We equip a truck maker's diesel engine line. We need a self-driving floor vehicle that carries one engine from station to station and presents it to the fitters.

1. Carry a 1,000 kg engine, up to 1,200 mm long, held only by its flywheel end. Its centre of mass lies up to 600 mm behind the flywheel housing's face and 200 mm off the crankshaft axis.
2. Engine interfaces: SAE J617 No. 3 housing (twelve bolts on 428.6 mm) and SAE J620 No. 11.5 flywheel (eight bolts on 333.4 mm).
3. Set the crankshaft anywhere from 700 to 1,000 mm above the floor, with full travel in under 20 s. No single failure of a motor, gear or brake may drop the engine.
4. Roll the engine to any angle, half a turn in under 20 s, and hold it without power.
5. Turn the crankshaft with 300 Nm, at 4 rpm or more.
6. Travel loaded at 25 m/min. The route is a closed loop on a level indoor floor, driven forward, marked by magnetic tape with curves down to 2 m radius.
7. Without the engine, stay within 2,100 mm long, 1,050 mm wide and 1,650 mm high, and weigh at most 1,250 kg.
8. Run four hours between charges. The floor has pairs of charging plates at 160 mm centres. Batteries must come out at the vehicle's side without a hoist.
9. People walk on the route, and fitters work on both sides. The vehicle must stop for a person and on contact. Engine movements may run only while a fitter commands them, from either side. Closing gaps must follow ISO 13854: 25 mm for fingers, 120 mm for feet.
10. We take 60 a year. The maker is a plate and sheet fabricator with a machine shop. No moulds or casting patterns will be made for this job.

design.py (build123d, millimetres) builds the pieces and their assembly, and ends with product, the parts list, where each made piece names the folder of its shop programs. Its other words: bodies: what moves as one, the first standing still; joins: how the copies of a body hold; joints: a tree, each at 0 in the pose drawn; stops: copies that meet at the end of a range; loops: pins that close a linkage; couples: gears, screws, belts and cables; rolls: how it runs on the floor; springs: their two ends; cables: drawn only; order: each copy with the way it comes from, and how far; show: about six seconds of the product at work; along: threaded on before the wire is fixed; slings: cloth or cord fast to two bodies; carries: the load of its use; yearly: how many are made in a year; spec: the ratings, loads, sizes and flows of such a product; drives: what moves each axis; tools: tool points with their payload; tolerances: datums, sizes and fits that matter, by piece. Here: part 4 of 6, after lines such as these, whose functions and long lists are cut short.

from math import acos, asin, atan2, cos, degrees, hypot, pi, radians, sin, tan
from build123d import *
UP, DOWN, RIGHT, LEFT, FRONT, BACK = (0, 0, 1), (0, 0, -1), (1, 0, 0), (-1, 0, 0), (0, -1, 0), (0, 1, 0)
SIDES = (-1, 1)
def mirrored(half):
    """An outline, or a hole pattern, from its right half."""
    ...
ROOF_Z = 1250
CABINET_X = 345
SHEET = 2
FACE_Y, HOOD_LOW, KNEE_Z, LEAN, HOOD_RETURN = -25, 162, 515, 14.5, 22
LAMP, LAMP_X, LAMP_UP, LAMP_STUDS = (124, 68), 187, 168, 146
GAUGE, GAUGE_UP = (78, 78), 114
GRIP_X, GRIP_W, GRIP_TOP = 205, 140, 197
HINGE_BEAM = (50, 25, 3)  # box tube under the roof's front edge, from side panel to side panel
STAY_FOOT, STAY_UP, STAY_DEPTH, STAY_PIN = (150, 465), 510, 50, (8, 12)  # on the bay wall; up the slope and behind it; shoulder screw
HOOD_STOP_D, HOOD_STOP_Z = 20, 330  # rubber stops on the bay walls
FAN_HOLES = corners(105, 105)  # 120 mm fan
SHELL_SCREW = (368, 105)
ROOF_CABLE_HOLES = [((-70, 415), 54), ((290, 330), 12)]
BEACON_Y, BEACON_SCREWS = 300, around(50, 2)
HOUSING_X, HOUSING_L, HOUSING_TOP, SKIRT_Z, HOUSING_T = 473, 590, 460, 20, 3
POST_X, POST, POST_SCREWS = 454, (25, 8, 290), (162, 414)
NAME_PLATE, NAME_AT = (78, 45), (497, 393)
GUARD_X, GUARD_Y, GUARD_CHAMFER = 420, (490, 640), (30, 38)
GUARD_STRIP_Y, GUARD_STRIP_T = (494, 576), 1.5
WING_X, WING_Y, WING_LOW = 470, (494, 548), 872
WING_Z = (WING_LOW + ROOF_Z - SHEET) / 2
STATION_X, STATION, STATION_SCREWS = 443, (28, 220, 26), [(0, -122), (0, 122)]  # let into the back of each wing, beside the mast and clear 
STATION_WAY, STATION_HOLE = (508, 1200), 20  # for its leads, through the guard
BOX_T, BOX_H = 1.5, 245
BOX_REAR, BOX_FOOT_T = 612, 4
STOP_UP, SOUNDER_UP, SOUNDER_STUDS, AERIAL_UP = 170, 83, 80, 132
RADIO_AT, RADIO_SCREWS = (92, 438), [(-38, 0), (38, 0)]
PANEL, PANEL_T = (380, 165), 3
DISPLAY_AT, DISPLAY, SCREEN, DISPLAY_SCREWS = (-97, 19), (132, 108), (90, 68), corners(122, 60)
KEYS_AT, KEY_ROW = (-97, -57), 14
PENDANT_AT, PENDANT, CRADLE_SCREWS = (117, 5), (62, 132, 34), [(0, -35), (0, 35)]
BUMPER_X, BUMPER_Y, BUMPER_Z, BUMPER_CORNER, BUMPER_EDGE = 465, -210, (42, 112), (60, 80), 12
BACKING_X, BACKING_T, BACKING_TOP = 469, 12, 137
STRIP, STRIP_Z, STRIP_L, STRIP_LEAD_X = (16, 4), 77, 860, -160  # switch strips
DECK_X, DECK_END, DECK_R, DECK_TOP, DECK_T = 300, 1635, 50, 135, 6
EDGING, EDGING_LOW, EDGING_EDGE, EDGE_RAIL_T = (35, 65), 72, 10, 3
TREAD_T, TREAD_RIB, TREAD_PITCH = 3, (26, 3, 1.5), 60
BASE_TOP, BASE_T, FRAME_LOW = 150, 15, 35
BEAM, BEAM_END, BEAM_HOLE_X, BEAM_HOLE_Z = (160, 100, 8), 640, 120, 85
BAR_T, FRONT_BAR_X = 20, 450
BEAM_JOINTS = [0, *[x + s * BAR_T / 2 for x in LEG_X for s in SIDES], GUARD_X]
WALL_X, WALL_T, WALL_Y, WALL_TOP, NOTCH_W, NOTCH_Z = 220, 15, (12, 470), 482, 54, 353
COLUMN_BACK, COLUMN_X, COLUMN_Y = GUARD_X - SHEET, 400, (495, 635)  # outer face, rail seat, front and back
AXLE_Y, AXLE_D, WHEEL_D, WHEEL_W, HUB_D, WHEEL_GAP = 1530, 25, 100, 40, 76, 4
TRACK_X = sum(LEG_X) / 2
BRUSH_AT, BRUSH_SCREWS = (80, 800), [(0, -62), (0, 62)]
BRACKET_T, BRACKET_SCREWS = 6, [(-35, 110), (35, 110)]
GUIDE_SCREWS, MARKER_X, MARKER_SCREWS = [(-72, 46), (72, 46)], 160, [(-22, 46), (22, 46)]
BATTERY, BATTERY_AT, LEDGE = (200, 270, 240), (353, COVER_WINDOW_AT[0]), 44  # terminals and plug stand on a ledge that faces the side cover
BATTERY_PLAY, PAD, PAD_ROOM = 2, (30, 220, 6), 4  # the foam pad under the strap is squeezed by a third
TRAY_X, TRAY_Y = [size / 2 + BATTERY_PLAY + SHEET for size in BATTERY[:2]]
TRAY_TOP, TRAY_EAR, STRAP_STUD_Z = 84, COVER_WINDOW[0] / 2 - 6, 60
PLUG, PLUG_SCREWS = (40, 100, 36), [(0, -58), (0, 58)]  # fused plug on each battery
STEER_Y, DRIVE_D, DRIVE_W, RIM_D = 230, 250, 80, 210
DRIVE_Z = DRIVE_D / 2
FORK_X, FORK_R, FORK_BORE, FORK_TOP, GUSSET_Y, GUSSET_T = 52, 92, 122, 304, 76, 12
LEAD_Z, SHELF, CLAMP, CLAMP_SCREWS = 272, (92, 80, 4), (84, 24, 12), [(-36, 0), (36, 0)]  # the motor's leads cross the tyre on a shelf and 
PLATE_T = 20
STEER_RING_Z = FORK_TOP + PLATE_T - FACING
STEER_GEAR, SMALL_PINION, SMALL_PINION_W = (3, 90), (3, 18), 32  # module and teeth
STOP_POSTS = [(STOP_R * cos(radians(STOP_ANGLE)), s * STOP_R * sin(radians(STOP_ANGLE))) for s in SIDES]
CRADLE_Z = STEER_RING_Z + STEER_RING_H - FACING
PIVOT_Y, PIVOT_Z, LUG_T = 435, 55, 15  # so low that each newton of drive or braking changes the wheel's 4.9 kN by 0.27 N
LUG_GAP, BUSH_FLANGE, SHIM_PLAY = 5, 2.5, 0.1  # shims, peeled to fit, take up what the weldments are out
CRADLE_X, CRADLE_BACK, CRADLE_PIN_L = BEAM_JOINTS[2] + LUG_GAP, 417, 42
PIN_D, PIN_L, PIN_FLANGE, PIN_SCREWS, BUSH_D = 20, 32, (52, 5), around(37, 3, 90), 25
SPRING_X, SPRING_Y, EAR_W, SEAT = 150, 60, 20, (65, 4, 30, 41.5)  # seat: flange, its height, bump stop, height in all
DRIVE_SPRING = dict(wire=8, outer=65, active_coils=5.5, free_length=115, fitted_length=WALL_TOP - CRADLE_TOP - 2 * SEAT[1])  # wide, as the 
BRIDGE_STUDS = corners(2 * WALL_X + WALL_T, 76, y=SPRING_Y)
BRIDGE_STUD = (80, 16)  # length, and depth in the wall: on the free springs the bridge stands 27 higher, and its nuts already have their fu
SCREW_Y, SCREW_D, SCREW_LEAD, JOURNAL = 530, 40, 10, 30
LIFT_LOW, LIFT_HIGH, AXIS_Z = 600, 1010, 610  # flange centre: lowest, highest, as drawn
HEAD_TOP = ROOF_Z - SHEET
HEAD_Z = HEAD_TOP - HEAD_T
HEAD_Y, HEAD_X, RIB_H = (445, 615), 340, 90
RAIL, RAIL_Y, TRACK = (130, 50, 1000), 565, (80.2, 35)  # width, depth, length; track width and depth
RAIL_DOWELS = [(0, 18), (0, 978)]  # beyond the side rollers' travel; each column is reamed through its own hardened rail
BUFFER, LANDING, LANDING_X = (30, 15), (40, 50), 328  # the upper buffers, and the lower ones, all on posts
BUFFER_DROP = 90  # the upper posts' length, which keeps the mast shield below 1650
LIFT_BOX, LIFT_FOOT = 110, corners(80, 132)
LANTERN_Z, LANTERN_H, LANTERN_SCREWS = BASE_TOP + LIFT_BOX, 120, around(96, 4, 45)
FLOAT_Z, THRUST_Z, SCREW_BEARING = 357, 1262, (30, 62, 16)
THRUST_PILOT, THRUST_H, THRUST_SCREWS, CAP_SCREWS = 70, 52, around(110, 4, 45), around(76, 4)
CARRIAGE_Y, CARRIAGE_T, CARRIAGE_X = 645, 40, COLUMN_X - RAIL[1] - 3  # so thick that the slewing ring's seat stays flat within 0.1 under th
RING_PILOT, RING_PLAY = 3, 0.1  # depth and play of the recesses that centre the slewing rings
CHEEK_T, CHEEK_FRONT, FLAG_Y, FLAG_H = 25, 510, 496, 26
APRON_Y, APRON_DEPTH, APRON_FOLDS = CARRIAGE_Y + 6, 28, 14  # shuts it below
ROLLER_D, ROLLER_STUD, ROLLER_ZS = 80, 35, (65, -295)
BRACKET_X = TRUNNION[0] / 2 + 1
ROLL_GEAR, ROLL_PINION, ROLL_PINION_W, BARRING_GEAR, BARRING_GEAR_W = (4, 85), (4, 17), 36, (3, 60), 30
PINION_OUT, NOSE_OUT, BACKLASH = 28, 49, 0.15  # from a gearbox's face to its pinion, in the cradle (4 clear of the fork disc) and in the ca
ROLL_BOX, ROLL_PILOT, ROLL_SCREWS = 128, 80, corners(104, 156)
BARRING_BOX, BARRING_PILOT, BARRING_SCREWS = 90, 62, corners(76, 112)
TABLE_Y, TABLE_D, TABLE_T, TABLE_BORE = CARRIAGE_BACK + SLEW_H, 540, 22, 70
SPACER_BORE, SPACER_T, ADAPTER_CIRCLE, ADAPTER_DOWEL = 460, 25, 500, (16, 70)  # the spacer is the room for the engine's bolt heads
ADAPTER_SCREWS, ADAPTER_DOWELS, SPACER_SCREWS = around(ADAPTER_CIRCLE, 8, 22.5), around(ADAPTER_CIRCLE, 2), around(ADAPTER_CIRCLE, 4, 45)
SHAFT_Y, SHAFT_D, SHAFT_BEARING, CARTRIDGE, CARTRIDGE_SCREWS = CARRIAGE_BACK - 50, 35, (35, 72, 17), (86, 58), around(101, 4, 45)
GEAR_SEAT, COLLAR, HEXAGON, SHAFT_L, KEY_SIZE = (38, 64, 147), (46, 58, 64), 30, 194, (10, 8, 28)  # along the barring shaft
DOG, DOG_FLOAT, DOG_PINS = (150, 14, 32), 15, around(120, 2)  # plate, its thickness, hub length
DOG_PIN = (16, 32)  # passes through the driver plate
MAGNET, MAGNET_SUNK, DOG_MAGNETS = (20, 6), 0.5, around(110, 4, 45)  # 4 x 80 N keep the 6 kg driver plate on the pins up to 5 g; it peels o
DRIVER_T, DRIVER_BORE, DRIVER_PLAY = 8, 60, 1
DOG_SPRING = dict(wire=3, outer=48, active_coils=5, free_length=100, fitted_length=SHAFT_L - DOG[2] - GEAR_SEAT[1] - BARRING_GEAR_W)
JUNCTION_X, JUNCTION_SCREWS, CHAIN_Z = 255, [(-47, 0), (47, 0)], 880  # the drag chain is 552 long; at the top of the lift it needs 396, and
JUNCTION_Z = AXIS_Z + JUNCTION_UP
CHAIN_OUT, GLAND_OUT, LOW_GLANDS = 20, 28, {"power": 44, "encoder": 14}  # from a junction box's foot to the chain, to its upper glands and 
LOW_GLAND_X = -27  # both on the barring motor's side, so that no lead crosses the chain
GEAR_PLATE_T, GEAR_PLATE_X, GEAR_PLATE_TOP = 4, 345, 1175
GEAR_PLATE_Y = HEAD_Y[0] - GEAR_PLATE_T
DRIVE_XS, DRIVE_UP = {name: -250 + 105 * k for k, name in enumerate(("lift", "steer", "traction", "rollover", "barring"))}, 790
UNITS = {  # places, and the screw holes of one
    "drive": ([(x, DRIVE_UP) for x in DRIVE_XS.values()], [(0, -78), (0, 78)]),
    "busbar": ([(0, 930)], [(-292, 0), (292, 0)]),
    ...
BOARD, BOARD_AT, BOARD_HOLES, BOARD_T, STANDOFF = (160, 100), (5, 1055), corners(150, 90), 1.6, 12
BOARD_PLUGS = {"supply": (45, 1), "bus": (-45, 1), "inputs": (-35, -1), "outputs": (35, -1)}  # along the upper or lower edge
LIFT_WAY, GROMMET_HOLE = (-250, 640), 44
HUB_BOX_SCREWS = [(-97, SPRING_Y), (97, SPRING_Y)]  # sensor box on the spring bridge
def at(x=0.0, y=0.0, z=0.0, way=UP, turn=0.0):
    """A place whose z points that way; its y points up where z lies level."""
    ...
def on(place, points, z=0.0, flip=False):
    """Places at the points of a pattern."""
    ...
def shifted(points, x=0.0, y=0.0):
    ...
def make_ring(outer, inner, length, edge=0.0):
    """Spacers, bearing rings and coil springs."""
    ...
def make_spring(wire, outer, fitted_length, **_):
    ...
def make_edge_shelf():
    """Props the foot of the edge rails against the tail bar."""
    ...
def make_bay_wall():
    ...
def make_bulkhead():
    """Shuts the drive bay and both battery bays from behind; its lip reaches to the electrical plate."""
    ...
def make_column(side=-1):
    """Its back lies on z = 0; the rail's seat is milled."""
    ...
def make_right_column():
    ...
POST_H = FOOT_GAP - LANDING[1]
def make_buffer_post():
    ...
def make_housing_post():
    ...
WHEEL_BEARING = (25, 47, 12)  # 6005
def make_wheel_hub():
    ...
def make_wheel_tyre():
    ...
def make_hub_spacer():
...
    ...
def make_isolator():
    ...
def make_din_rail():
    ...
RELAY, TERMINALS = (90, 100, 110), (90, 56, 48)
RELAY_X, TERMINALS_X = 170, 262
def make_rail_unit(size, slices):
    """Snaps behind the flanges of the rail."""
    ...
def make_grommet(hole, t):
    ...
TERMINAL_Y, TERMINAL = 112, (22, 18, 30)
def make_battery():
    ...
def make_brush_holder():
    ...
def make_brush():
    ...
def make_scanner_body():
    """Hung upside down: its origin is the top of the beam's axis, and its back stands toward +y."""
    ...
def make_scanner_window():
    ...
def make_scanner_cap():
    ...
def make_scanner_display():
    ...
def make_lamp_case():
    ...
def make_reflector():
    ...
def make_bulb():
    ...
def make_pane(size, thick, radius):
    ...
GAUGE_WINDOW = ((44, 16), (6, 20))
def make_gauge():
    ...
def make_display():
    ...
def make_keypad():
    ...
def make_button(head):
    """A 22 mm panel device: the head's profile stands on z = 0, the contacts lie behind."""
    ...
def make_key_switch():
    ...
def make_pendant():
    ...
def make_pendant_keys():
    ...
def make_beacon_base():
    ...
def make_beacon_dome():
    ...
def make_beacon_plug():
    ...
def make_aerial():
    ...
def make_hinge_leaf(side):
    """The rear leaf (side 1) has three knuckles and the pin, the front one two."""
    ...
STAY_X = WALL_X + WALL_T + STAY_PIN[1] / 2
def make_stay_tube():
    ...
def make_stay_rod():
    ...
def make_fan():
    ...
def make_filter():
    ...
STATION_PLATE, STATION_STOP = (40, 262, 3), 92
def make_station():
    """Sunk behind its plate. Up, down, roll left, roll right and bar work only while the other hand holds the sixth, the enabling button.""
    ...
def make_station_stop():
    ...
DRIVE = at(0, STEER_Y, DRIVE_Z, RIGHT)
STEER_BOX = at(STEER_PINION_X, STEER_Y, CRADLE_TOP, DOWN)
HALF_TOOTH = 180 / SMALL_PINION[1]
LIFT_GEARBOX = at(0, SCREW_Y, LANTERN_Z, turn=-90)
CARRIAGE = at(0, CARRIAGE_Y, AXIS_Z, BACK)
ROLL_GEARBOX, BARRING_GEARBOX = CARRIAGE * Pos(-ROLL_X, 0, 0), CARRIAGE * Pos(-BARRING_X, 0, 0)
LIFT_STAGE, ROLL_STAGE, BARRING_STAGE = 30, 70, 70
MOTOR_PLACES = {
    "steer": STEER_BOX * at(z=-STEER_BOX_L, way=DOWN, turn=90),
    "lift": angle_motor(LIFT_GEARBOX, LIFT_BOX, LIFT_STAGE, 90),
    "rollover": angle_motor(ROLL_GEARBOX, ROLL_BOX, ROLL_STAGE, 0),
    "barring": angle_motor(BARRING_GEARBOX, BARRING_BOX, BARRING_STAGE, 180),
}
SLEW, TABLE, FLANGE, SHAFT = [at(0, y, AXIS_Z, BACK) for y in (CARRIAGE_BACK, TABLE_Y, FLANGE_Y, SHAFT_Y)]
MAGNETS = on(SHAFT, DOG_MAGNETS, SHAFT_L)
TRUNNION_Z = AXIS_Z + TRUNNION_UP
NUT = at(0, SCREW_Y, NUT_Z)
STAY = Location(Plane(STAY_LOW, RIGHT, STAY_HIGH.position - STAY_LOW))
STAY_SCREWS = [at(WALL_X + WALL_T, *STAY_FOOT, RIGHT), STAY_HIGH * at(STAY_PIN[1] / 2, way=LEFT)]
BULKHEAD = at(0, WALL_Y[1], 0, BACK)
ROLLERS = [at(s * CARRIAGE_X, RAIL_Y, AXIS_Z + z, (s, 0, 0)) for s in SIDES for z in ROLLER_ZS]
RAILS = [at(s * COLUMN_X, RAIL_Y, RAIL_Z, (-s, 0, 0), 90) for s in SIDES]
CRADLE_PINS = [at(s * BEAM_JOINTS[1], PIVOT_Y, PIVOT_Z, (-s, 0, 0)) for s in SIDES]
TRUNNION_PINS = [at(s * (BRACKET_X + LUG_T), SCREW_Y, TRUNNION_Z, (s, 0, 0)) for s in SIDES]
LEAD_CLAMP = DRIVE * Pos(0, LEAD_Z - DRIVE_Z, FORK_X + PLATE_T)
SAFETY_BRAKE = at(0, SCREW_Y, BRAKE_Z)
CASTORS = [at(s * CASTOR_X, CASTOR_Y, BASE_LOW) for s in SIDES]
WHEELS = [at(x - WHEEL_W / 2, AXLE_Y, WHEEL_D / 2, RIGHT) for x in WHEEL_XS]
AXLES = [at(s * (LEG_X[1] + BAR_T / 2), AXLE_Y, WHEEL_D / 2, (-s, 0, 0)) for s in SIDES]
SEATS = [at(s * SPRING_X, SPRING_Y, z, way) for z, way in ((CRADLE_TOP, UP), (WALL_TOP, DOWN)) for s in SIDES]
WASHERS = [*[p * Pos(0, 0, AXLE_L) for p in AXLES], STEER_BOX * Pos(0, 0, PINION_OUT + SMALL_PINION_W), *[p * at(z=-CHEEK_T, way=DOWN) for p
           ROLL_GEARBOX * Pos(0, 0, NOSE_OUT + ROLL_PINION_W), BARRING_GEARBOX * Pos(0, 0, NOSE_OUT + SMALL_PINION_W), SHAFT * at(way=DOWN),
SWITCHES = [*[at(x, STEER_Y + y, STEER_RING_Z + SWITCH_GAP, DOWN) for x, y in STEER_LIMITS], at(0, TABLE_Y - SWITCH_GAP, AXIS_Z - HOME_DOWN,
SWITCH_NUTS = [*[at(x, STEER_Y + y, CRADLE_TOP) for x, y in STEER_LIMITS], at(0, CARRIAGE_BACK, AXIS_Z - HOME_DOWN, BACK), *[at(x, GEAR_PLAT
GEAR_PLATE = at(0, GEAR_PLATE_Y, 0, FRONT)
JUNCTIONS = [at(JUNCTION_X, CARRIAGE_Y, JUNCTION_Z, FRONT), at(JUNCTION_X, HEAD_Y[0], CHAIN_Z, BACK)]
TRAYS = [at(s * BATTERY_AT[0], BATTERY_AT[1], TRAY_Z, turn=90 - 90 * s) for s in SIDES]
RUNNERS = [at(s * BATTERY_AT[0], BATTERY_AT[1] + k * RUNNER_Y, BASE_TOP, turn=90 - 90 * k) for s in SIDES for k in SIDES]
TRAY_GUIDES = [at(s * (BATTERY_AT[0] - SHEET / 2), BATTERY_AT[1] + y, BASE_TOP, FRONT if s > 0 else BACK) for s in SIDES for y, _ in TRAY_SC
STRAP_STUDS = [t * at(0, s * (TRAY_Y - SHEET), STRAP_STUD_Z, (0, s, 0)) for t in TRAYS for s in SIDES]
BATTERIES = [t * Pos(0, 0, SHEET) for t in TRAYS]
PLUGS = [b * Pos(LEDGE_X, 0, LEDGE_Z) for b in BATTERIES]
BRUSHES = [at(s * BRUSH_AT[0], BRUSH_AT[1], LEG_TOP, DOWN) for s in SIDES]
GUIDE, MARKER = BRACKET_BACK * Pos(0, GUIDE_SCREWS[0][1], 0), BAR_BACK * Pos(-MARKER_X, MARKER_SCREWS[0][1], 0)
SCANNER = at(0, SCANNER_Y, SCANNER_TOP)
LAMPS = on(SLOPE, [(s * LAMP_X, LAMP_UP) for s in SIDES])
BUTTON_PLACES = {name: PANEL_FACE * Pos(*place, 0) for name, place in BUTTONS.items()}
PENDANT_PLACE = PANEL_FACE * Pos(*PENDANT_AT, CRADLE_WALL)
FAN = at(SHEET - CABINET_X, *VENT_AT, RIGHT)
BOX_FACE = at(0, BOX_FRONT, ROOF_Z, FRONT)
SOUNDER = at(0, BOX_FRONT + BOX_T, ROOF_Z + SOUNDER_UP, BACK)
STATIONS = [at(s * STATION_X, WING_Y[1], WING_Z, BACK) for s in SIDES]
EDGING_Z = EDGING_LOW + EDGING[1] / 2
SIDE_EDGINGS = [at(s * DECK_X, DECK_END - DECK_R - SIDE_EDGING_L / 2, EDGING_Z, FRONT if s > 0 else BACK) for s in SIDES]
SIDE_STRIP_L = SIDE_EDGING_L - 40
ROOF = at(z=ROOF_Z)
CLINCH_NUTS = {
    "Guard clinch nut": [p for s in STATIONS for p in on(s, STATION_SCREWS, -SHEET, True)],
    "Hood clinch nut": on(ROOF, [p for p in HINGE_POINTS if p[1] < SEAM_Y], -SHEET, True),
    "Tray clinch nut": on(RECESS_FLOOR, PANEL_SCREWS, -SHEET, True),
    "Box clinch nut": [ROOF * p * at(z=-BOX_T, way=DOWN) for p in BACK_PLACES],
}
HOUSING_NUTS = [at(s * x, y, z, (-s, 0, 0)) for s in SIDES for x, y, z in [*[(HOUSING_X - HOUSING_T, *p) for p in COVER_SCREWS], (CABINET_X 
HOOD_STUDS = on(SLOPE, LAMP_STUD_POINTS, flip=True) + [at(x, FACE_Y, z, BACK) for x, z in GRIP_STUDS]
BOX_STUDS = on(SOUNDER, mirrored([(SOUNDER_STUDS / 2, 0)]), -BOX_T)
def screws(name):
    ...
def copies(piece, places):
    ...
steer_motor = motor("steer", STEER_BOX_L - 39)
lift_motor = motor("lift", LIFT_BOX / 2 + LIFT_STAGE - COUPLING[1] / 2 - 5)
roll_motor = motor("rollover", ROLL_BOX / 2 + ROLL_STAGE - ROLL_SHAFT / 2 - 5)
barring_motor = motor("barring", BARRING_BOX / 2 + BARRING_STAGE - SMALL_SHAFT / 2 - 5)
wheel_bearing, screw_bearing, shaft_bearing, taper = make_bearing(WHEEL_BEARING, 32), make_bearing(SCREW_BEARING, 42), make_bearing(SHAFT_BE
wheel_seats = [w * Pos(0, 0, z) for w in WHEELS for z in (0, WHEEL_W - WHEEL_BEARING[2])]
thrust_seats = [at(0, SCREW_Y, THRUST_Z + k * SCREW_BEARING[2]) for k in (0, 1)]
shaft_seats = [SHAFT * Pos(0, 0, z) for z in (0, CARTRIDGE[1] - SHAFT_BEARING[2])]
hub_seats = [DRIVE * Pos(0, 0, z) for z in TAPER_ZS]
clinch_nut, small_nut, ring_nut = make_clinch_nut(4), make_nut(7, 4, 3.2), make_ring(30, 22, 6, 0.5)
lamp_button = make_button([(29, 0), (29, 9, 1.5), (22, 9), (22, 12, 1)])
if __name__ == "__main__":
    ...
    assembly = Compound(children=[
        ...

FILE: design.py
        at(z=EDGING_LOW + 4) * make_edge_shelf(),  # Edge shelf-1
        *copies(make_bay_wall(), [at(x, way=RIGHT) for x in (-WALL_X - WALL_T, WALL_X)]),  # Bay wall
        BULKHEAD * make_bulkhead(),  # Bulkhead-1
        at(-COLUMN_BACK, way=RIGHT) * make_column(),  # Column-1
        at(COLUMN_BACK, way=LEFT) * make_right_column(),  # Right column-1
        *copies(make_buffer_post(), [at(s * LANDING_X, RAIL_Y, BASE_TOP + POST_H / 2) for s in SIDES]),  # Buffer post
        *copies(make_housing_post(), [at(s * POST_X, y, 0, FRONT) for y in (HOUSING_T + POST[1], HOUSING_L - HOUSING_T) for s in SIDES]),  # Housing post
        *copies(make_wheel_hub(), WHEELS),  # Wheel hub
        *copies(make_wheel_tyre(), WHEELS),  # Wheel tyre
        *copies(wheel_bearing[0], wheel_seats),  # Wheel bearing inner
        *copies(wheel_bearing[1], wheel_seats),  # Wheel bearing outer
        *copies(make_hub_spacer(), [w * Pos(0, 0, WHEEL_BEARING[2]) for w in WHEELS]),  # Hub spacer
        *copies(make_axle_spacer(), [at(s * TRACK_X - WHEEL_GAP / 2, AXLE_Y, WHEEL_D / 2, RIGHT) for s in SIDES]),  # Axle spacer
        *copies(make_ring(31, AXLE_D + 0.2, WHEEL_GAP - SHIM_PLAY), [at(s * TRACK_X + k * (WHEEL_W + WHEEL_GAP / 2 + SHIM_PLAY / 2), AXLE_Y, WHEEL_D / 2, (k, 0, 0)) for s in SIDES for k in SIDES]),  # Axle shim
        *copies(make_axle(), AXLES),  # Axle
        *copies(make_end_washer(), WASHERS),  # End washer
        *copies(make_castor_plate(), CASTORS),  # Castor plate
        *copies(make_castor_fork(), CASTORS),  # Castor fork
        *copies(make_castor_wheel(), [c * at(0, *CASTOR_AXLE, RIGHT) for c in CASTORS]),  # Castor wheel
        DRIVE * make_drive_rim(),  # Drive rim-1
        DRIVE * Pos(0, 0, -DRIVE_W / 2) * make_drive_tyre(),  # Drive tyre-1
        DRIVE * make_hub_spindle(),  # Traction spindle-1
        DRIVE * make_hub_output(),  # Traction output-1
        *copies(taper[0], hub_seats),  # Hub bearing cone
        *copies(taper[1], hub_seats),  # Hub bearing cup
        DRIVE * Pos(0, 0, 32) * make_ring(TAPER[1], TAPER[0] + 0.1, 7),  # Hub seal-1
        DRIVE * make_traction_stator(),  # Traction stator-1
        DRIVE * make_traction_rotor(),  # Traction rotor-1
        DRIVE * make_traction_brake(),  # Traction brake-1
        DRIVE * make_traction_encoder(),  # Traction encoder-1
        DRIVE * Pos(0, 0, FORK_X) * make_fork_plate(),  # Fork plate-1
        *copies(make_fork_gusset(), [at(FORK_X + PLATE_T, STEER_Y + s * GUSSET_Y + GUSSET_T / 2, FORK_TOP, FRONT) for s in SIDES]),  # Fork gusset
        at(FORK_X, STEER_Y, LEAD_Z - 10 - SHELF[2], turn=90) * make_lead_shelf(),  # Lead shelf-1
        LEAD_CLAMP * make_cable_clamp(),  # Cable clamp-1
        at(0, STEER_Y, FORK_TOP) * make_fork_disc(),  # Fork disc-1
        at(0, STEER_Y, STEER_RING_Z) * make_steer_gear_ring(),  # Steer gear ring-1
        at(0, STEER_Y, STEER_RING_Z) * make_steer_inner_ring(),  # Steer inner ring-1
        at(0, STEER_Y, CRADLE_Z) * make_cradle(),  # Cradle-1
        *copies(make_cradle_lug(), [at(x, PIVOT_Y, PIVOT_Z, RIGHT) for x in (-CRADLE_X - LUG_T, CRADLE_X)]),  # Cradle lug
        *copies(make_cradle_gusset(), [at(-CRADLE_X, CRADLE_BACK, CRADLE_Z, FRONT), at(CRADLE_X, CRADLE_BACK - GUSSET_T, CRADLE_Z, BACK)]),  # Cradle gusset
        *copies(make_pivot_bush(), [at(s * (CRADLE_X + LUG_T), PIVOT_Y, PIVOT_Z, (-s, 0, 0)) for s in SIDES]),  # Pivot bush
        *copies(make_ring(34, PIN_D + 0.2, LUG_GAP - BUSH_FLANGE - SHIM_PLAY), [at(s * BEAM_JOINTS[2], PIVOT_Y, PIVOT_Z, (s, 0, 0)) for s in SIDES]),  # Pivot shim
        *copies(make_cradle_pin(), CRADLE_PINS),  # Cradle pin
        *copies(make_pivot_pin(), TRUNNION_PINS),  # Pivot pin
        *copies(make_stop_post(), on(at(0, STEER_Y, CRADLE_Z), STOP_POSTS)),  # Stop post
        *copies(make_spring_seat(), SEATS),  # Spring seat
        *copies(make_spring(**DRIVE_SPRING), [p * Pos(0, 0, SEAT[1]) for p in SEATS[:2]]),  # Drive spring
        at(z=WALL_TOP) * make_spring_bridge(),  # Spring bridge-1
        *copies(make_rod(8, BRIDGE_STUD[0]), on(at(z=WALL_TOP + BRIDGE_STUD[0] - BRIDGE_STUD[1]), BRIDGE_STUDS)),  # Bridge stud
        *copies(make_bridge_nut(), on(at(z=WALL_TOP + PLATE_T), BRIDGE_STUDS)),  # Bridge nut
        STEER_BOX * make_steer_gearbox(),  # Steer gearbox-1
        STEER_BOX * Rot(0, 0, HALF_TOOTH) * make_output(SMALL_SHAFT, PINION_OUT, SMALL_PINION_W - 0.5, SMALL_KEY, 56, 50),  # Steer output-1
        steer_motor[0],  # Steer stator-1
        steer_motor[1],  # Steer rotor-1
        steer_motor[2],  # Steer encoder-1
        *copies(make_small_pinion(), [STEER_BOX * at(z=PINION_OUT, turn=HALF_TOOTH), BARRING_GEARBOX * at(z=NOSE_OUT, turn=HALF_TOOTH)]),  # Small pinion
        *copies(make_rail(), RAILS),  # Rail
        *copies(make_dowel(12, 32), [p for r in RAILS for p in on(r, [(s, w) for w, s in RAIL_DOWELS], COLUMN_X - COLUMN_BACK)]),  # Rail dowel
        LIFT_GEARBOX * make_angle_gearbox(LIFT_BOX, LIFT_STAGE, MOTORS["lift"][0], SCREW_BEARING[1], COUPLING[1], 6, LANTERN_SCREWS, foot=True),  # Lift gearbox-1
        at(0, SCREW_Y, LANTERN_Z) * make_output(COUPLING[1], COUPLING_Z - LANTERN_Z, 35, COUPLING_KEY, LIFT_BOX - 24, LIFT_BOX - 16),  # Lift output-1
        lift_motor[0],  # Lift stator-1
        lift_motor[1],  # Lift rotor-1
        lift_motor[2],  # Lift encoder-1
        lift_motor[3],  # Lift brake-1
        at(0, SCREW_Y, COUPLING_Z) * make_coupling(),  # Coupling-1
        at(COUPLING_KEY[1] - KEY_PLAY + SET_SCREW[1], SCREW_Y, COUPLING_Z + SET_SCREW_UP, RIGHT) * make_set_screw(*SET_SCREW),  # Coupling screw-1
        at(0, SCREW_Y, LANTERN_Z) * make_lantern(),  # Lantern-1
        at(0, SCREW_Y) * make_ball_screw(),  # Ball screw-1
        NUT * make_ball_nut(),  # Ball nut-1
        NUT * Pos(0, 0, -SAFETY_NUT) * make_ring(58, SCREW_D + 0.6, SAFETY_NUT - 10, 1),  # Safety nut-1
        NUT * Pos(0, 0, NUT_L) * make_bellows(HEAD_Z - NUT_Z - NUT_L, 24),  # Bellows-1
        NUT * at(z=-SAFETY_NUT, way=DOWN) * make_bellows(NUT_Z - SAFETY_NUT - LANTERN_Z - LANTERN_H, 36),  # Lower bellows-1
        at(0, SCREW_Y, FLOAT_Z) * screw_bearing[0],  # Floating bearing inner-1
        at(0, SCREW_Y, FLOAT_Z) * screw_bearing[1],  # Floating bearing outer-1
        *copies(screw_bearing[0], thrust_seats),  # Thrust bearing inner
        *copies(screw_bearing[1], thrust_seats),  # Thrust bearing outer
        *copies(make_locknut(), [at(0, SCREW_Y, FLOAT_Z, DOWN), at(0, SCREW_Y, THRUST_Z + 2 * SCREW_BEARING[2])]),  # Locknut
        at(z=HEAD_Z) * make_head_plate(),  # Head plate-1
        at(0, HEAD_Y[0] + BAR_T, 0, FRONT) * make_head_rib(),  # Head rib-1
        at(0, SCREW_Y, HEAD_TOP) * make_thrust_housing(),  # Thrust housing-1
        at(0, SCREW_Y, HEAD_TOP + THRUST_H) * make_thrust_cap(),  # Thrust cap-1
        SAFETY_BRAKE * make_safety_brake(),  # Safety brake-1
        SAFETY_BRAKE * make_brake_rotor(),  # Brake rotor-1
        *copies(make_head_post(), [at(s * LANDING_X, RAIL_Y, HEAD_Z - BUFFER_DROP) for s in SIDES]),  # Head post
        *copies(make_buffer(*BUFFER), [at(s * LANDING_X, RAIL_Y, HEAD_Z - BUFFER_DROP, DOWN) for s in SIDES]),  # Buffer
        *copies(make_buffer(*LANDING), [at(s * LANDING_X, RAIL_Y, BASE_TOP + POST_H) for s in SIDES]),  # Landing buffer
        CARRIAGE * make_carriage_plate(),  # Carriage plate-1
        CARRIAGE * Pos(0, 0, -SHEET) * make_mast_shield(),  # Mast shield-1
        at(0, APRON_Y, DECK_TOP + TREAD_T) * make_apron(),  # Mast apron-1
        *copies(make_cheek(), [at(x, 0, AXIS_Z, RIGHT) for x in (-CARRIAGE_X, CARRIAGE_X - CHEEK_T)]),  # Cheek
        *copies(make_nut_bracket(), [at(x, 0, AXIS_Z, RIGHT) for x in (-BRACKET_X - LUG_T, BRACKET_X)]),  # Nut bracket

        at(0, SCREW_Y, TRUNNION_Z) * make_trunnion_block(),  # Trunnion block-1
        *copies(make_roller_stud(), ROLLERS),  # Roller stud
        *copies(make_ring(ROLLER_D, 52.1, 31.6, 1), [p * Pos(0, 0, 2.2) for p in ROLLERS]),  # Roller ring
        *copies(make_ring(SIDE_ROLLER[0], 8.06, SIDE_ROLLER[1], 1), [p * at(-SIDE_ROLLER[1] / 2, 0, SIDE_ROLLER_OUT, RIGHT) for p in ROLLERS]),  # Side roller
        ROLL_GEARBOX * make_angle_gearbox(ROLL_BOX, ROLL_STAGE, MOTORS["rollover"][0], ROLL_PILOT, ROLL_SHAFT, 10, ROLL_SCREWS),  # Rollover gearbox-1
        ROLL_GEARBOX * make_output(ROLL_SHAFT, NOSE_OUT, ROLL_PINION_W - 0.5, ROLL_KEY, ROLL_BOX - 24, ROLL_BOX - 16),  # Rollover output-1
        roll_motor[0],  # Rollover stator-1
        roll_motor[1],  # Rollover rotor-1
        roll_motor[2],  # Rollover encoder-1
        roll_motor[3],  # Rollover brake-1
        ROLL_GEARBOX * Pos(0, 0, NOSE_OUT) * make_rollover_pinion(),  # Rollover pinion-1
        SLEW * make_slew_outer_ring(),  # Slewing outer ring-1
        SLEW * make_slew_gear_ring(),  # Slewing gear ring-1
        TABLE * make_turntable(),  # Turntable-1
        TABLE * Pos(0, 0, TABLE_T) * make_spacer_ring(),  # Spacer ring-1
        FLANGE * make_engine_flange(),  # Engine flange-1
        *copies(make_dowel(*ADAPTER_DOWEL), on(TABLE, ADAPTER_DOWELS, -RING_PILOT)),  # Adapter dowel
        BARRING_GEARBOX * make_angle_gearbox(BARRING_BOX, BARRING_STAGE, MOTORS["barring"][0], BARRING_PILOT, SMALL_SHAFT, 8, BARRING_SCREWS),  # Barring gearbox-1
        BARRING_GEARBOX * Rot(0, 0, HALF_TOOTH) * make_output(SMALL_SHAFT, NOSE_OUT, SMALL_PINION_W - 0.5, SMALL_KEY, BARRING_BOX - 24, BARRING_BOX - 16),  # Barring output-1
        barring_motor[0],  # Barring stator-1
        barring_motor[1],  # Barring rotor-1
        barring_motor[2],  # Barring encoder-1
        SHAFT * make_barring_housing(),  # Barring housing-1
        *copies(shaft_bearing[0], shaft_seats),  # Shaft bearing inner
        *copies(shaft_bearing[1], shaft_seats),  # Shaft bearing outer
        SHAFT * Pos(0, 0, SHAFT_BEARING[2]) * make_shaft_spacer(),  # Shaft spacer-1
        SHAFT * make_barring_shaft(),  # Barring shaft-1
        SHAFT * at(GEAR_SEAT[0] / 2 - 5, 0, KEY_AT, RIGHT) * make_key(),  # Key-1
        SHAFT * Pos(0, 0, GEAR_SEAT[1]) * make_barring_wheel(),  # Barring wheel-1
        SHAFT * Pos(0, 0, GEAR_SEAT[1] + BARRING_GEAR_W) * make_spring(**DOG_SPRING),  # Dog spring-1
        SHAFT * Pos(0, 0, SHAFT_L - DOG[2]) * make_dog_plate(),  # Dog plate-1
        *copies(make_dowel(*DOG_PIN), on(SHAFT, DOG_PINS, SHAFT_L - DOG[1])),  # Dog pin
        *copies(make_pot_magnet(), MAGNETS),  # Dog magnet
        SHAFT * Pos(0, -DRIVER_PLAY / 2, SHAFT_L + MAGNET[1]) * make_driver_plate(),  # Driver plate-1
        *copies(make_proximity_switch(), SWITCHES),  # Proximity switch
        *copies(make_nut(18, 12, 6), SWITCH_NUTS),  # Switch nut
        *copies(make_unit(JUNCTION, JUNCTION_SCREWS, ports=JUNCTION_GLANDS), JUNCTIONS),  # Junction box
        *copies(make_tray_guide(), TRAY_GUIDES),  # Tray guide
        *copies(make_tray_runner(), RUNNERS),  # Tray runner
        *copies(make_battery_tray(), TRAYS),  # Battery tray
        *copies(make_tray_handle(), [t * at(TRAY_X, 0, SHEET + TRAY_TOP / 2, RIGHT) for t in TRAYS]),  # Tray handle
        *copies(make_stud(15, 6), STRAP_STUDS),  # Strap stud
        *copies(make_nut(10, 6, 5.2), [p * Pos(0, 0, 2 * SHEET) for p in STRAP_STUDS]),  # Strap nut
        *copies(make_unit(PLUG, PLUG_SCREWS, 6), PLUGS),  # Battery plug
        *copies(make_battery(), BATTERIES),  # Battery
        *copies(make_battery_strap(), TRAYS),  # Battery strap
        *copies(make_pane(PAD, PAD[2], 2), [t * at(z=SHEET + BATTERY[2] + PAD_ROOM, way=DOWN) for t in TRAYS]),  # Battery pad
        *copies(make_brush_holder(), BRUSHES),  # Brush holder
        *copies(make_brush(), BRUSHES),  # Charging brush
        at(0, BAR_T + BRACKET_T, 0, FRONT) * make_sensor_bracket(),  # Sensor bracket-1
        GUIDE * make_unit((128, 26, 25), shifted(GUIDE_SCREWS, y=-GUIDE_SCREWS[0][1]), 5, 4),  # Guide sensor-1
        MARKER * make_unit((30, 30, 25), shifted(MARKER_SCREWS, y=-MARKER_SCREWS[0][1]), 5, 4),  # Marker reader-1
        SCANNER * make_scanner_body(),  # Scanner body-1
        SCANNER * make_scanner_window(),  # Scanner window-1
        SCANNER * make_scanner_cap(),  # Scanner cap-1
        SCANNER * at(0, -53, -21, FRONT) * make_scanner_display(),  # Scanner display-1
        at(0, SPRING_Y, WALL_TOP + PLATE_T) * make_unit(HUB_BOX, shifted(HUB_BOX_SCREWS, y=-SPRING_Y), 5),  # Sensor box-1
        at(0, HEAD_Y[0], 0, FRONT) * make_electrical_plate(),  # Electrical plate-1
        *copies(make_servo_drive(), on(GEAR_PLATE, UNITS["drive"][0])),  # Servo drive
        *copies(make_unit(BUSBAR, UNITS["busbar"][1]), on(GEAR_PLATE, UNITS["busbar"][0])),  # Busbar
        *copies(make_unit(POWER_CASE, UNITS["fuse"][1], ports=[*side_ports(POWER_CASE, 35)[1:], (at(z=POWER_CASE[2]), 16, 6)]), on(GEAR_PLATE, UNITS["fuse"][0])),  # Fuse
        *copies(make_isolator(), on(GEAR_PLATE, UNITS["isolator"][0])),  # Isolator
        *copies(make_unit(POWER_CASE, UNITS["contactor"][1], ports=[*side_ports(POWER_CASE, 35), top_port(POWER_CASE, 18, 35), low_port(POWER_CASE, -18, 35)]), on(GEAR_PLATE, UNITS["contactor"][0])),  # Contactor
        *copies(make_unit(PRECHARGE, UNITS["precharge"][1], fins=4), on(GEAR_PLATE, UNITS["precharge"][0])),  # Precharge resistor
        *copies(make_unit(CONVERTER, UNITS["converter"][1], fins=7), on(GEAR_PLATE, UNITS["converter"][0])),  # Converter
        *copies(make_unit(CONTROLLER, UNITS["controller"][1], fins=15), on(GEAR_PLATE, UNITS["controller"][0])),  # Controller
        *copies(make_din_rail(), on(GEAR_PLATE, UNITS["rail"][0])),  # Mounting rail
        GEAR_PLATE * Pos(RELAY_X, BOARD_AT[1], 0) * make_rail_unit(RELAY, 4),  # Safety relay-1
        GEAR_PLATE * Pos(TERMINALS_X, BOARD_AT[1], 0) * make_rail_unit(TERMINALS, 15),  # Terminal strip-1
        *copies(make_ring(4.2, 3, STANDOFF), on(GEAR_PLATE, shifted(BOARD_HOLES, *BOARD_AT), -GEAR_PLATE_T)),  # Standoff
        GEAR_PLATE * Pos(*BOARD_AT, STANDOFF - GEAR_PLATE_T) * make_io_board(),  # IO board-1
        *copies(make_grommet(GROMMET_HOLE, GEAR_PLATE_T), [GEAR_PLATE * Pos(*LIFT_WAY, 0), at(*ROOF_CABLE_HOLES[0][0], ROOF_Z + BOX_FOOT_T)]),  # Grommet
        at(*ROOF_CABLE_HOLES[1][0], ROOF_Z) * make_grommet(ROOF_CABLE_HOLES[1][1], SHEET),  # Roof grommet-1
        at(SHEET - GUARD_X) * make_left_guard(),  # Left guard-1
        at(GUARD_X - SHEET) * make_right_guard(),  # Right guard-1
        *copies(make_guard_wing(), [at(s * (WING_X - SHEET), sum(WING_Y) / 2, WING_Z, (s, 0, 0), 90 - 90 * s) for s in SIDES]),  # Guard wing
        *copies(make_guard_strip(), [at(x, way=RIGHT) for x in (-GUARD_X - GUARD_STRIP_T, GUARD_X)]),  # Guard strip
        *copies(make_grommet(STATION_HOLE, SHEET), [at(s * (GUARD_X - SHEET), *STATION_WAY, (-s, 0, 0)) for s in SIDES]),  # Guard grommet
        *copies(make_station(), STATIONS),  # Rear station
        *copies(make_station_stop(), [p * Pos(0, STATION_STOP, STATION_PLATE[2]) for p in STATIONS]),  # Rear stop button
        at(SHEET - CABINET_X) * make_left_side_panel(),  # Left side panel-1
        at(CABINET_X - SHEET) * make_right_side_panel(),  # Right side panel-1
        at(z=HEAD_TOP) * make_roof(),  # Roof-1
        at(0, HINGE_BEAM_Y, HEAD_TOP - HINGE_BEAM[1] / 2, RIGHT) * make_hinge_beam(),  # Hinge beam-1
        FAN * make_filter(),  # Filter-1
        FAN * Pos(0, 0, 8) * make_fan(),  # Fan-1
        at(HOUSING_T - HOUSING_X) * make_left_housing(),  # Left housing-1
        at(HOUSING_X - HOUSING_T) * make_right_housing(),  # Right housing-1
        *copies(make_side_cover(), [at(x, way=RIGHT) for x in (-HOUSING_X - SHEET, HOUSING_X)]),  # Side cover
        *copies(make_front_cover(), [at(s * POST_X, -SHEET / 2, 0, FRONT if s > 0 else BACK) for s in SIDES]),  # Front cover
        at(-HOUSING_X, *NAME_AT, LEFT) * make_name_plate(),  # Name plate-1
        at(0, FACE_Y, KNEE_Z) * make_hood(),  # Hood-1
        RECESS_FLOOR * make_recess_tray(),  # Recess tray-1
        at(GRIP_X, FACE_Y + SHEET, 0, BACK) * make_hand_pocket(),  # Hand pocket-1
        *copies(make_hinge_leaf(1), HINGE_PLACES),  # Roof leaf
        *copies(make_hinge_leaf(-1), HINGE_PLACES),  # Hood leaf
        SLOPE * at(STAY_X + STAY_PIN[1] / 2, STAY_UP, -SHEET, RIGHT) * make_stay_lug(),  # Stay lug-1
        STAY * make_stay_tube(),  # Stay tube-1
        STAY * make_stay_rod(),  # Stay rod-1
        *copies(make_shoulder_screw(*STAY_PIN), STAY_SCREWS),  # Stay pin
        *copies(make_buffer(HOOD_STOP_D, WALL_Y[0] - FACE_Y - SHEET, 6), [at(s * (WALL_X + WALL_T / 2), WALL_Y[0], HOOD_STOP_Z, FRONT) for s in SIDES]),  # Hood stop
        *copies(make_lamp_case(), LAMPS),  # Lamp case
        *copies(make_reflector(), LAMPS),  # Lamp reflector
        *copies(make_bulb(), LAMPS),  # Lamp bulb
        *copies(make_pane((LAMP[0] - 7, LAMP[1] - 7), 3, 5.5), [p * Pos(0, 0, -1) for p in LAMPS]),  # Lamp lens
        SLOPE * Pos(0, GAUGE_UP, 0) * make_gauge(),  # Battery gauge-1
        SLOPE * Pos(0, GAUGE_UP, 0) * Pos(*GAUGE_WINDOW[1], 1.5) * make_pane(GAUGE_WINDOW[0], 1, 1),  # Gauge window-1
        PANEL_FACE * make_control_plate(),  # Control plate-1
        PANEL_FACE * Pos(*DISPLAY_AT, 0) * make_display(),  # Display-1
        PANEL_FACE * Pos(*DISPLAY_AT, 5) * make_pane(SCREEN, 1.5, 1),  # Display glass-1
        RECESS_FLOOR * Pos(*KEYS_AT, 0) * make_keypad(),  # Keypad-1
        BUTTON_PLACES["stop"] * make_button([(28, 0), (28, 8), (20, 8), (20, 13), (32, 14), (32, 24, 4)]),  # Panel stop button-1
        BUTTON_PLACES["key"] * make_key_switch(),  # Key switch-1
        BUTTON_PLACES["red"] * lamp_button,  # Red button-1
        BUTTON_PLACES["green"] * lamp_button,  # Green button-1
        BUTTON_PLACES["socket"] * make_button([(26, 0), (26, 4), (21, 4), (21, 22), (16, 24), (14, 36)]),  # Pendant socket-1
        *copies(ring_nut, [*[p * at(z=-PANEL_T, way=DOWN) for p in BUTTON_PLACES.values()], BOX_FACE * at(0, STOP_UP, -BOX_T, DOWN)]),  # Ring nut
        PANEL_FACE * Pos(*PENDANT_AT, 0) * make_pendant_cradle(),  # Pendant cradle-1
        PENDANT_PLACE * make_pendant(),  # Pendant-1
        PENDANT_PLACE * Pos(0, 0, PENDANT[2]) * make_pendant_keys(),  # Pendant keys-1
        PENDANT_PLACE * Pos(0, 46, PENDANT[2] - 1) * make_pane((44, 18), 1, 1),  # Pendant display-1
        ROOF * make_box_wall(),  # Box wall-1
        ROOF * make_box_back(),  # Box back-1
        ROOF * Pos(0, 0, BOX_H - BOX_T) * make_box_lid(),  # Box lid-1
        ROOF * make_box_foot(),  # Box foot-1
        BOX_FACE * Pos(0, STOP_UP, 0) * make_button([(40, 0), (40, 14), (68, 16), (72, 30), (66, 40), (48, 42), (46, 52, 4)]),  # Stop button-1
        SOUNDER * make_unit((62, 62, 26), mirrored([(SOUNDER_STUDS / 2, 0)])),  # Sounder-1
        ROOF * Pos(*RADIO_AT, BOX_FOOT_T) * make_unit(RADIO, RADIO_SCREWS),  # Radio-1
        *copies(make_aerial(), [ROOF * p for p in AERIAL_PLACES]),  # Aerial
        *copies(make_nut(13, 8, 4), [ROOF * p * at(z=-BOX_T, way=DOWN) for p in AERIAL_PLACES]),  # Aerial nut
        ROOF * Pos(0, BEACON_Y, 0) * make_beacon_base(),  # Beacon base-1
        ROOF * Pos(0, BEACON_Y, 0) * make_beacon_dome(),  # Beacon dome-1
        at(62, BEACON_Y, ROOF_Z + 9, RIGHT) * make_beacon_plug(),  # Beacon plug-1
        at(way=FRONT) * make_bumper_backing(),  # Bumper backing-1
        at(z=BUMPER_Z[0]) * make_bumper(),  # Bumper-1
        at(0, STRIP[1] - BACKING_T, STRIP_Z, FRONT) * make_pane((STRIP_L, STRIP[0]), STRIP[1], 2),  # Bumper strip-1
        *copies(make_side_edging(), SIDE_EDGINGS),  # Side edging
        at(0, DECK_END, EDGING_Z, RIGHT) * make_rear_edging(),  # Rear edging-1
        *copies(make_corner_edging(), [at(s * (DECK_X - DECK_R), DECK_END - DECK_R, EDGING_Z, turn=45 - 45 * s) for s in SIDES]),  # Corner edging
        *copies(make_pane((SIDE_STRIP_L, STRIP[0]), STRIP[1], 2), [at(s * DECK_X, DECK_END - DECK_R - SIDE_EDGING_L / 2, EDGING_Z, (s, 0, 0)) for s in SIDES]),  # Side strip
        at(z=EDGING_Z) * make_rear_strip(),  # Rear strip-1
        at(z=DECK_TOP) * make_tread_plate(),  # Tread plate-1
        *copies(make_stud(12), HOOD_STUDS + BOX_STUDS),  # Stud
        *copies(make_stud(40), on(FAN, FAN_HOLES, -SHEET)),  # Fan stud
        *copies(small_nut, [*[p * Pos(0, 0, SHEET + 3) for p in HOOD_STUDS], *[p * Pos(0, 0, BOX_T + 3) for p in BOX_STUDS], *on(FAN, FAN_HOLES, 33)]),  # Stud nut
        *copies(make_clinch_nut(5), on(at(z=HOUSING_TOP - HOUSING_T - SHEET), mirrored([SHELL_SCREW])[::-1], flip=True)),  # Shell clinch nut
        *copies(make_clinch_nut(5), HOUSING_NUTS),  # Housing clinch nut
        *copies(clinch_nut, CLINCH_NUTS["Guard clinch nut"]),  # Guard clinch nut
        *copies(clinch_nut, CLINCH_NUTS["Hood clinch nut"]),  # Hood clinch nut
        *copies(clinch_nut, CLINCH_NUTS["Tray clinch nut"]),  # Tray clinch nut
        *copies(clinch_nut, CLINCH_NUTS["Box clinch nut"]),  # Box clinch nut
        *screws("Castor screw"),  # Castor screw
        *screws("Washer screw"),  # Washer screw
        *screws("Brush screw"),  # Brush screw
        *screws("Bumper screw"),  # Bumper screw
        *screws("Scanner screw"),  # Scanner screw
        *screws("Bracket screw"),  # Bracket screw
        *screws("Floor sensor screw"),  # Floor sensor screw
        *screws("Rim screw"),  # Rim screw
        *screws("Spindle screw"),  # Spindle screw
        *screws("Clamp screw"),  # Clamp screw
        *screws("Fork screw"),  # Fork screw
        *screws("Cradle screw"),  # Cradle screw
        *screws("Steer gearbox screw"),  # Steer gearbox screw
        *screws("Seat screw"),  # Seat screw
        *screws("Pin screw"),  # Pin screw
        *screws("Sensor box screw"),  # Sensor box screw
        *screws("Rail screw"),  # Rail screw
        *screws("Lift gearbox screw"),  # Lift gearbox screw
        *screws("Lantern screw"),  # Lantern screw
        *screws("Bulkhead screw"),  # Bulkhead screw
        *screws("Nut screw"),  # Nut screw
        *screws("Rollover gearbox screw"),  # Rollover gearbox screw
        *screws("Barring gearbox screw"),  # Barring gearbox screw
        *screws("Cartridge screw"),  # Cartridge screw
        *screws("Slewing ring screw"),  # Slewing ring screw
        *screws("Turntable screw"),  # Turntable screw
        *screws("Spacer screw"),  # Spacer screw
        *screws("Adapter screw"),  # Adapter screw
        *screws("Magnet screw"),  # Magnet screw
        *screws("Shield screw"),  # Shield screw
        *screws("Junction screw"),  # Junction screw
        *screws("Head screw"),  # Head screw
        *screws("Thrust screw"),  # Thrust screw
        *screws("Cap screw"),  # Cap screw
        *screws("Brake screw"),  # Brake screw
        *screws("Unit screw"),  # Unit screw
        *screws("Mounting rail screw"),  # Mounting rail screw
        *screws("Board screw"),  # Board screw
        *screws("Electrical plate screw"),  # Electrical plate screw
        *screws("Runner screw"),  # Runner screw
        *screws("Tray screw"),  # Tray screw
        *screws("Plug screw"),  # Plug screw
        *screws("Guard screw"),  # Guard screw
        *screws("Station screw"),  # Station screw
        *screws("Beacon screw"),  # Beacon screw
        *screws("Roof screw"),  # Roof screw
        *screws("Box screw"),  # Box screw
        *screws("Radio screw"),  # Radio screw
        *screws("Box back screw"),  # Box back screw
        *screws("Housing screw"),  # Housing screw
        *screws("Shell screw"),  # Shell screw
        *screws("Cover screw"),  # Cover screw
        *screws("Hood screw"),  # Hood screw
        *screws("Hinge screw"),  # Hinge screw
        *screws("Display screw"),  # Display screw
        *screws("Keypad screw"),  # Keypad screw
        *screws("Pendant cradle screw"),  # Pendant cradle screw
        *screws("Panel screw"),  # Panel screw
        *screws("Tread screw"),  # Tread screw
    ])


# ---------------------------------------------------------------- wiring

PLUS, MINUS, POWER, FEEDBACK, BUS, SIGNAL, CORD = [f"{colour} rubber" for colour in ("red", "black", "orange", "green", "#6a3d9a", "grey", "black")]


def cable(d, finish, *way):
    """A cable through corner points, each rounded to 3.4 diameters; a name says which body carries the points after it."""
    body, stops = "frame", []
    for item in way:
        if isinstance(item, str):
            body = item
        else:
            stops.append((body, Vector(item)))
    runs = [(b[1] - a[1]).normalized() for a, b in zip(stops, stops[1:])]
    through = [[*stops[0], runs[0]]]
    for (body, point), before, after in zip(stops[1:], runs, runs[1:]):
        back = 3.4 * d * tan(radians(before.get_angle(after)) / 2)
        through += [[body, point - before * back, before], [body, point + after * back, after]] if back > 0.1 else [[body, point, after]]
    return {"d": d, "finish": finish, "through": [*through, [*stops[-1], runs[-1]]]}


def spot(place, x=0.0, y=0.0, z=0.0):
    return (place * Pos(x, y, z)).position


def leave(place, z, run):
    """The end of a lead on a place's axis, and a corner further out."""
    return [spot(place, z=z), spot(place, z=z + run)]


def plate(x, out, *heights):
    """Points above one another, so far in front of the electrical plate."""
    return [(x, GEAR_PLATE_Y - out, z) for z in heights]


def through_plate(x, z, out, behind):
    return [(x, GEAR_PLATE_Y - out, z), (x, behind, z)]


def socket(name, which, run):
    """A corner before a motor's plug, and the plug."""
    frame, length, brake = MOTORS[name]
    along = length - 16 if which == "power" else length + brake + ENCODER_L / 2
    return [spot(MOTOR_PLACES[name], frame / 2 + PLUG_OUT + k, 0, along) for k in (run, 0)]


def from_drive(name, which, down_to):
    x, out = (-17, 55) if which == "power" else (17, 80)
    return plate(DRIVE_XS[name] + x, out, DRIVE_UP - DRIVE_CASE[1] / 2 - 8, down_to)


def into(unit, x, out, edge, run):
    """A corner above (edge 1) or below (-1) a unit of the top row, and its terminal there."""
    middle, high = {"controller": (UNITS["controller"][0][0][0], CONTROLLER[1]), "relay": (RELAY_X, RELAY[1]), "strip": (TERMINALS_X, TERMINALS[1])}[unit]
    return plate(middle + x, out, *[BOARD_AT[1] + edge * (high / 2 + k) for k in (run, 0)])


def into_board(plug, x, run):
    along, edge = BOARD_PLUGS[plug]
    return plate(BOARD_AT[0] + along + x, STANDOFF + 2, *[BOARD_AT[1] + edge * (BOARD[1] / 2 + k) for k in (run, -1)])


def into_sensor_box(x, side, run):
    return [(x, SPRING_Y + side * (HUB_BOX[1] / 2 + k), SENSOR_Z) for k in (run, 0)]


def power_port(x, side):
    return (x + side * (POWER_CASE[0] / 2 + 6), GEAR_PLATE_Y - 35, POWER_Z)

def from_power(x, edge, to):
    return plate(x + 18 * edge, 35, POWER_Z + edge * (POWER_CASE[1] / 2 + 8), to)


def under_deck(x, start):
    """From the deck's underside through the cross beam, and up behind the drive unit."""
    return [(x, start, BEAM_HOLE_Z), (x, RISER_Y, BEAM_HOLE_Z)]


def hub_lead(which):
    """Down the middle of the steering ring, where it twists, over the shelf and out through the clamp."""
    across, along, up = HUB_PLUGS[which]
    y = STEER_Y + across
    return [(0, y, 640), "steering", (0, y, LEAD_Z), (along, y, LEAD_Z), (along, y, DRIVE_Z + up)]


(FUSE_X, POWER_Z), (ISOLATOR_X, _), (CONVERTER_X, CONVERTER_Z) = [UNITS[name][0][0] for name in ("fuse", "isolator", "converter")]
FIRST_X, SECOND_X, CHARGE_X = [x for x, _ in UNITS["contactor"][0]]
BUSBAR_Z = UNITS["busbar"][0][0][1]
BUSBAR_LOW, SENSOR_Z, RISER_Y = BUSBAR_Z - BUSBAR[1] / 2, WALL_TOP + PLATE_T + HUB_BOX[2] / 2, 435
GAPS = [(a + b) / 2 for a, b in zip(DRIVE_XS.values(), [*DRIVE_XS.values()][1:])]
DRIVE_FRONT, CAN_Z = GEAR_PLATE_Y - DRIVE_CASE[2] - 6, DRIVE_UP + 40
CHAIN_YS = CARRIAGE_Y - CHAIN_OUT, HEAD_Y[0] + CHAIN_OUT
CHAIN_R, CHAIN_LOW, GLAND = (CHAIN_YS[0] - CHAIN_YS[1]) / 2, 548, JUNCTION[1] / 2 + 8
PRECHARGE_X, BAY_LANE, OVER_BATTERY = UNITS["precharge"][0][0][0], 290, 430
ROOF_WAY, BEACON_WAY = [place for place, _ in ROOF_CABLE_HOLES]
STRIP_START = DECK_END - DECK_R - (SIDE_EDGING_L + SIDE_STRIP_L) / 2
RADIO_TOP, STATION_LANE = ROOF_Z + BOX_FOOT_T + RADIO[2], 4.5


def carriage_gland(x, edge, run, out=GLAND_OUT):
    return [(JUNCTION_X + x, CARRIAGE_Y - out, JUNCTION_Z + edge * (GLAND + k)) for k in (run, 0)]


def panel_lead(place, depth):
    return [spot(PANEL_FACE, *place, -depth - k) for k in (0, 35)]


def over_hinge(x, y):
    """Up the hood to its hinge; from there the lead hangs free, and gives as the hood opens."""
    return [spot(SLOPE, x, 640, -104), spot(SLOPE, x, 720, -55), "frame", (x, y, 1198)]


def torque_off(name, lane):
    """A drive's own lead from the safety relay; the last drive stands right under it."""
    x, out, low = DRIVE_XS[name] + TORQUE_OFF[0], TORQUE_OFF[1], 885 + lane
    riser = plate(DRIVE_XS["barring"] + TORQUE_OFF[0] - lane, out, low, BOARD_AT[1] - RELAY[1] / 2)
    return plate(x, out, DRIVE_UP + DRIVE_CASE[1] / 2 + 8, low) + riser[not lane:]


def rear_station(side, lane, out):
    """One of a station's three leads: through the guard, in front of the rail, and over the electrical plate."""
    y, z, x = STATION_WAY[0], STATION_WAY[1] + STATION_LANE * lane, STATION_X + 6 * lane
    way = [(x, WING_Y[1] - 13, WING_Z + STATION[1] / 2), (x, WING_Y[1] - 13, z), (x - 2, y, z), (GUARD_X - 6, y, z), (COLUMN_X + 4, y - 12, z), (HEAD_X - 3, y - 12, z), (HEAD_X - 3, GEAR_PLATE_Y - out, z)]
    return [(side * u, v, w) for u, v, w in way]


def from_plug(side, along):
    """Up from a battery's plug, which is pulled before the tray is drawn."""
    x, y, z = spot(PLUGS[side > 0], 0, side * along, PLUG[2])
    return [(x, y, z), (x, y, OVER_BATTERY)]


BATTERY_CABLES = [  # 25 mm2
    *[cable(9, finish, *[spot(plug, 0, s * y, 20) for y in (TERMINAL_Y - TERMINAL[1] / 2, PLUG[1] / 2)]) for plug in PLUGS for s, finish in zip(SIDES, (MINUS, PLUS))],
    cable(9, MINUS, *from_plug(-1, 25), (-265, 292, OVER_BATTERY), *[(s * 265, 292, WALL_TOP + 24) for s in SIDES], (265, 292, OVER_BATTERY), *from_plug(1, 25)[::-1]),
    cable(9, PLUS, *from_plug(-1, -25), *[(-BAY_LANE, BATTERY_AT[1] - 25, z) for z in (OVER_BATTERY, POWER_Z)], *plate(FUSE_X, POWER_CASE[2] + 6, POWER_Z)),
    cable(9, MINUS, *from_plug(1, -25), *[(BAY_LANE, BATTERY_AT[1] - 25, z) for z in (OVER_BATTERY, 570)], *plate(312, 72, 700, 800), *plate(315, 28, 870, BUSBAR_Z), *plate(BUSBAR[0] / 2, 28, BUSBAR_Z)),
    *[cable(9, PLUS, power_port(a, 1), power_port(b, -1)) for a, b in ((FUSE_X, ISOLATOR_X), (ISOLATOR_X, FIRST_X), (FIRST_X, SECOND_X))],
    cable(9, PLUS, *from_power(SECOND_X, 1, 625), *plate(GAPS[3], 28, 690, BUSBAR_LOW)),
    cable(9, PLUS, *under_deck(BRUSH_AT[0], BRUSH_AT[1] - 52), (BRUSH_AT[0], RISER_Y, 200), (CHARGE_X - 18, RISER_Y, 410), *from_power(CHARGE_X, -1, 480)[::-1]),
    cable(9, MINUS, *under_deck(-BRUSH_AT[0], BRUSH_AT[1] - 52), (-BRUSH_AT[0], RISER_Y, 200), (GAPS[2], RISER_Y, 400), (GAPS[2], RISER_Y, BUSBAR_LOW)),
    cable(9, PLUS, *from_power(CHARGE_X, 1, 640), *plate(110, 18, 640), *plate(-90, 18, 640), *from_power(ISOLATOR_X, 1, 640)[::-1]),
    *[cable(12, POWER, *plate(x - 17, 30, BUSBAR_LOW, DRIVE_UP + DRIVE_CASE[1] / 2 + 8)) for x in DRIVE_XS.values()],
]
MOTOR_CABLES = [  # a power cable carries the brake's two cores too
    cable(12, POWER, *from_drive("traction", "power", 640), *hub_lead("power")),
    cable(7, FEEDBACK, *from_drive("traction", "encoder", 660), *hub_lead("encoder")),
    cable(10, POWER, *from_drive("steer", "power", 640), "cradle", *socket("steer", "power", 70)),
    cable(7, FEEDBACK, *from_drive("steer", "encoder", 660), "cradle", *socket("steer", "encoder", 45)),
    cable(12, POWER, *from_drive("lift", "power", LIFT_WAY[1] - 6), (LIFT_WAY[0] - 4, 495, LIFT_WAY[1] - 6), (LIFT_WAY[0] - 4, 495, 360), *socket("lift", "power", 50)),
    cable(7, FEEDBACK, *from_drive("lift", "encoder", LIFT_WAY[1] + 6), (LIFT_WAY[0] + 8, 420, LIFT_WAY[1] + 6), (LIFT_WAY[0] + 8, 515, LIFT_WAY[1] + 6), *socket("lift", "encoder", 60)),
    *[cable(d, finish, *from_drive(name, which, low), *plate(JUNCTION_X + x, out, low), *through_plate(JUNCTION_X + x, CHAIN_Z + z, out, HEAD_Y[0]))
      for d, finish, name, which, low, out, x, z in ((12, POWER, "rollover", "power", 655, 55, 9, -9), (10, POWER, "barring", "power", 674, 55, -9, -9),
                                                     (7, FEEDBACK, "rollover", "encoder", 660, 80, -9, 9), (7, FEEDBACK, "barring", "encoder", 680, 94, 9, 9))],
    {"d": 22, "finish": CORD, "through": [
        ["frame", (JUNCTION_X, CHAIN_YS[1], CHAIN_Z - GLAND - 8), DOWN], ["frame", (JUNCTION_X, CHAIN_YS[1], CHAIN_LOW), DOWN], ["frame", (JUNCTION_X, sum(CHAIN_YS) / 2, CHAIN_LOW - CHAIN_R), BACK],
        ["frame", (JUNCTION_X, CHAIN_YS[0], CHAIN_LOW), UP], ["carriage", (JUNCTION_X, CHAIN_YS[0], JUNCTION_Z - GLAND - 8), UP]]},
    cable(12, POWER, "carriage", *socket("rollover", "power", 45)[::-1], (-235, CARRIAGE_Y - GLAND_OUT, JUNCTION_Z + GLAND + 44), *carriage_gland(0, 1, 44)),
    cable(7, FEEDBACK, "carriage", *socket("rollover", "encoder", 65)[::-1], (-255, 606, JUNCTION_Z + GLAND + 26), (170, 606, JUNCTION_Z + GLAND + 26), *carriage_gland(-22, 1, 26)),
    cable(10, POWER, "carriage", *socket("barring", "power", 67)[::-1], *carriage_gland(LOW_GLAND_X, -1, 30, LOW_GLANDS["power"])),
    cable(7, FEEDBACK, "carriage", *socket("barring", "encoder", 20)[::-1], spot(CARRIAGE, -JUNCTION_X - LOW_GLAND_X, -214, -LOW_GLANDS["encoder"]), *carriage_gland(LOW_GLAND_X, -1, 30, LOW_GLANDS["encoder"])),
    cable(5, SIGNAL, "carriage", *leave(SWITCHES[2], -SWITCH_L, -61), (0, 595, JUNCTION_Z + GLAND + 26), (240, 595, JUNCTION_Z + GLAND + 26), *carriage_gland(22, 1, 26)),
]
CONTROL_CABLES = [
    cable(5, PLUS, power_port(CHARGE_X, 1), (CONVERTER_X - CONVERTER[0] / 2, GEAR_PLATE_Y - 35, POWER_Z)),
    cable(4, PLUS, *plate(PRECHARGE_X + PRECHARGE[0] / 2, 14, POWER_Z), *plate(SECOND_X - POWER_CASE[0] / 2, 14, POWER_Z)),
    cable(4, PLUS, *plate(PRECHARGE_X + 12, 14, POWER_Z + PRECHARGE[1] / 2, 615), *plate(SECOND_X + 8, 14, 615, POWER_Z + POWER_CASE[1] / 2)),
    cable(5, MINUS, *plate(CONVERTER_X - 25, 14, CONVERTER_Z + CONVERTER[1] / 2, 700), *plate(222, 14, 750, BUSBAR_LOW)),
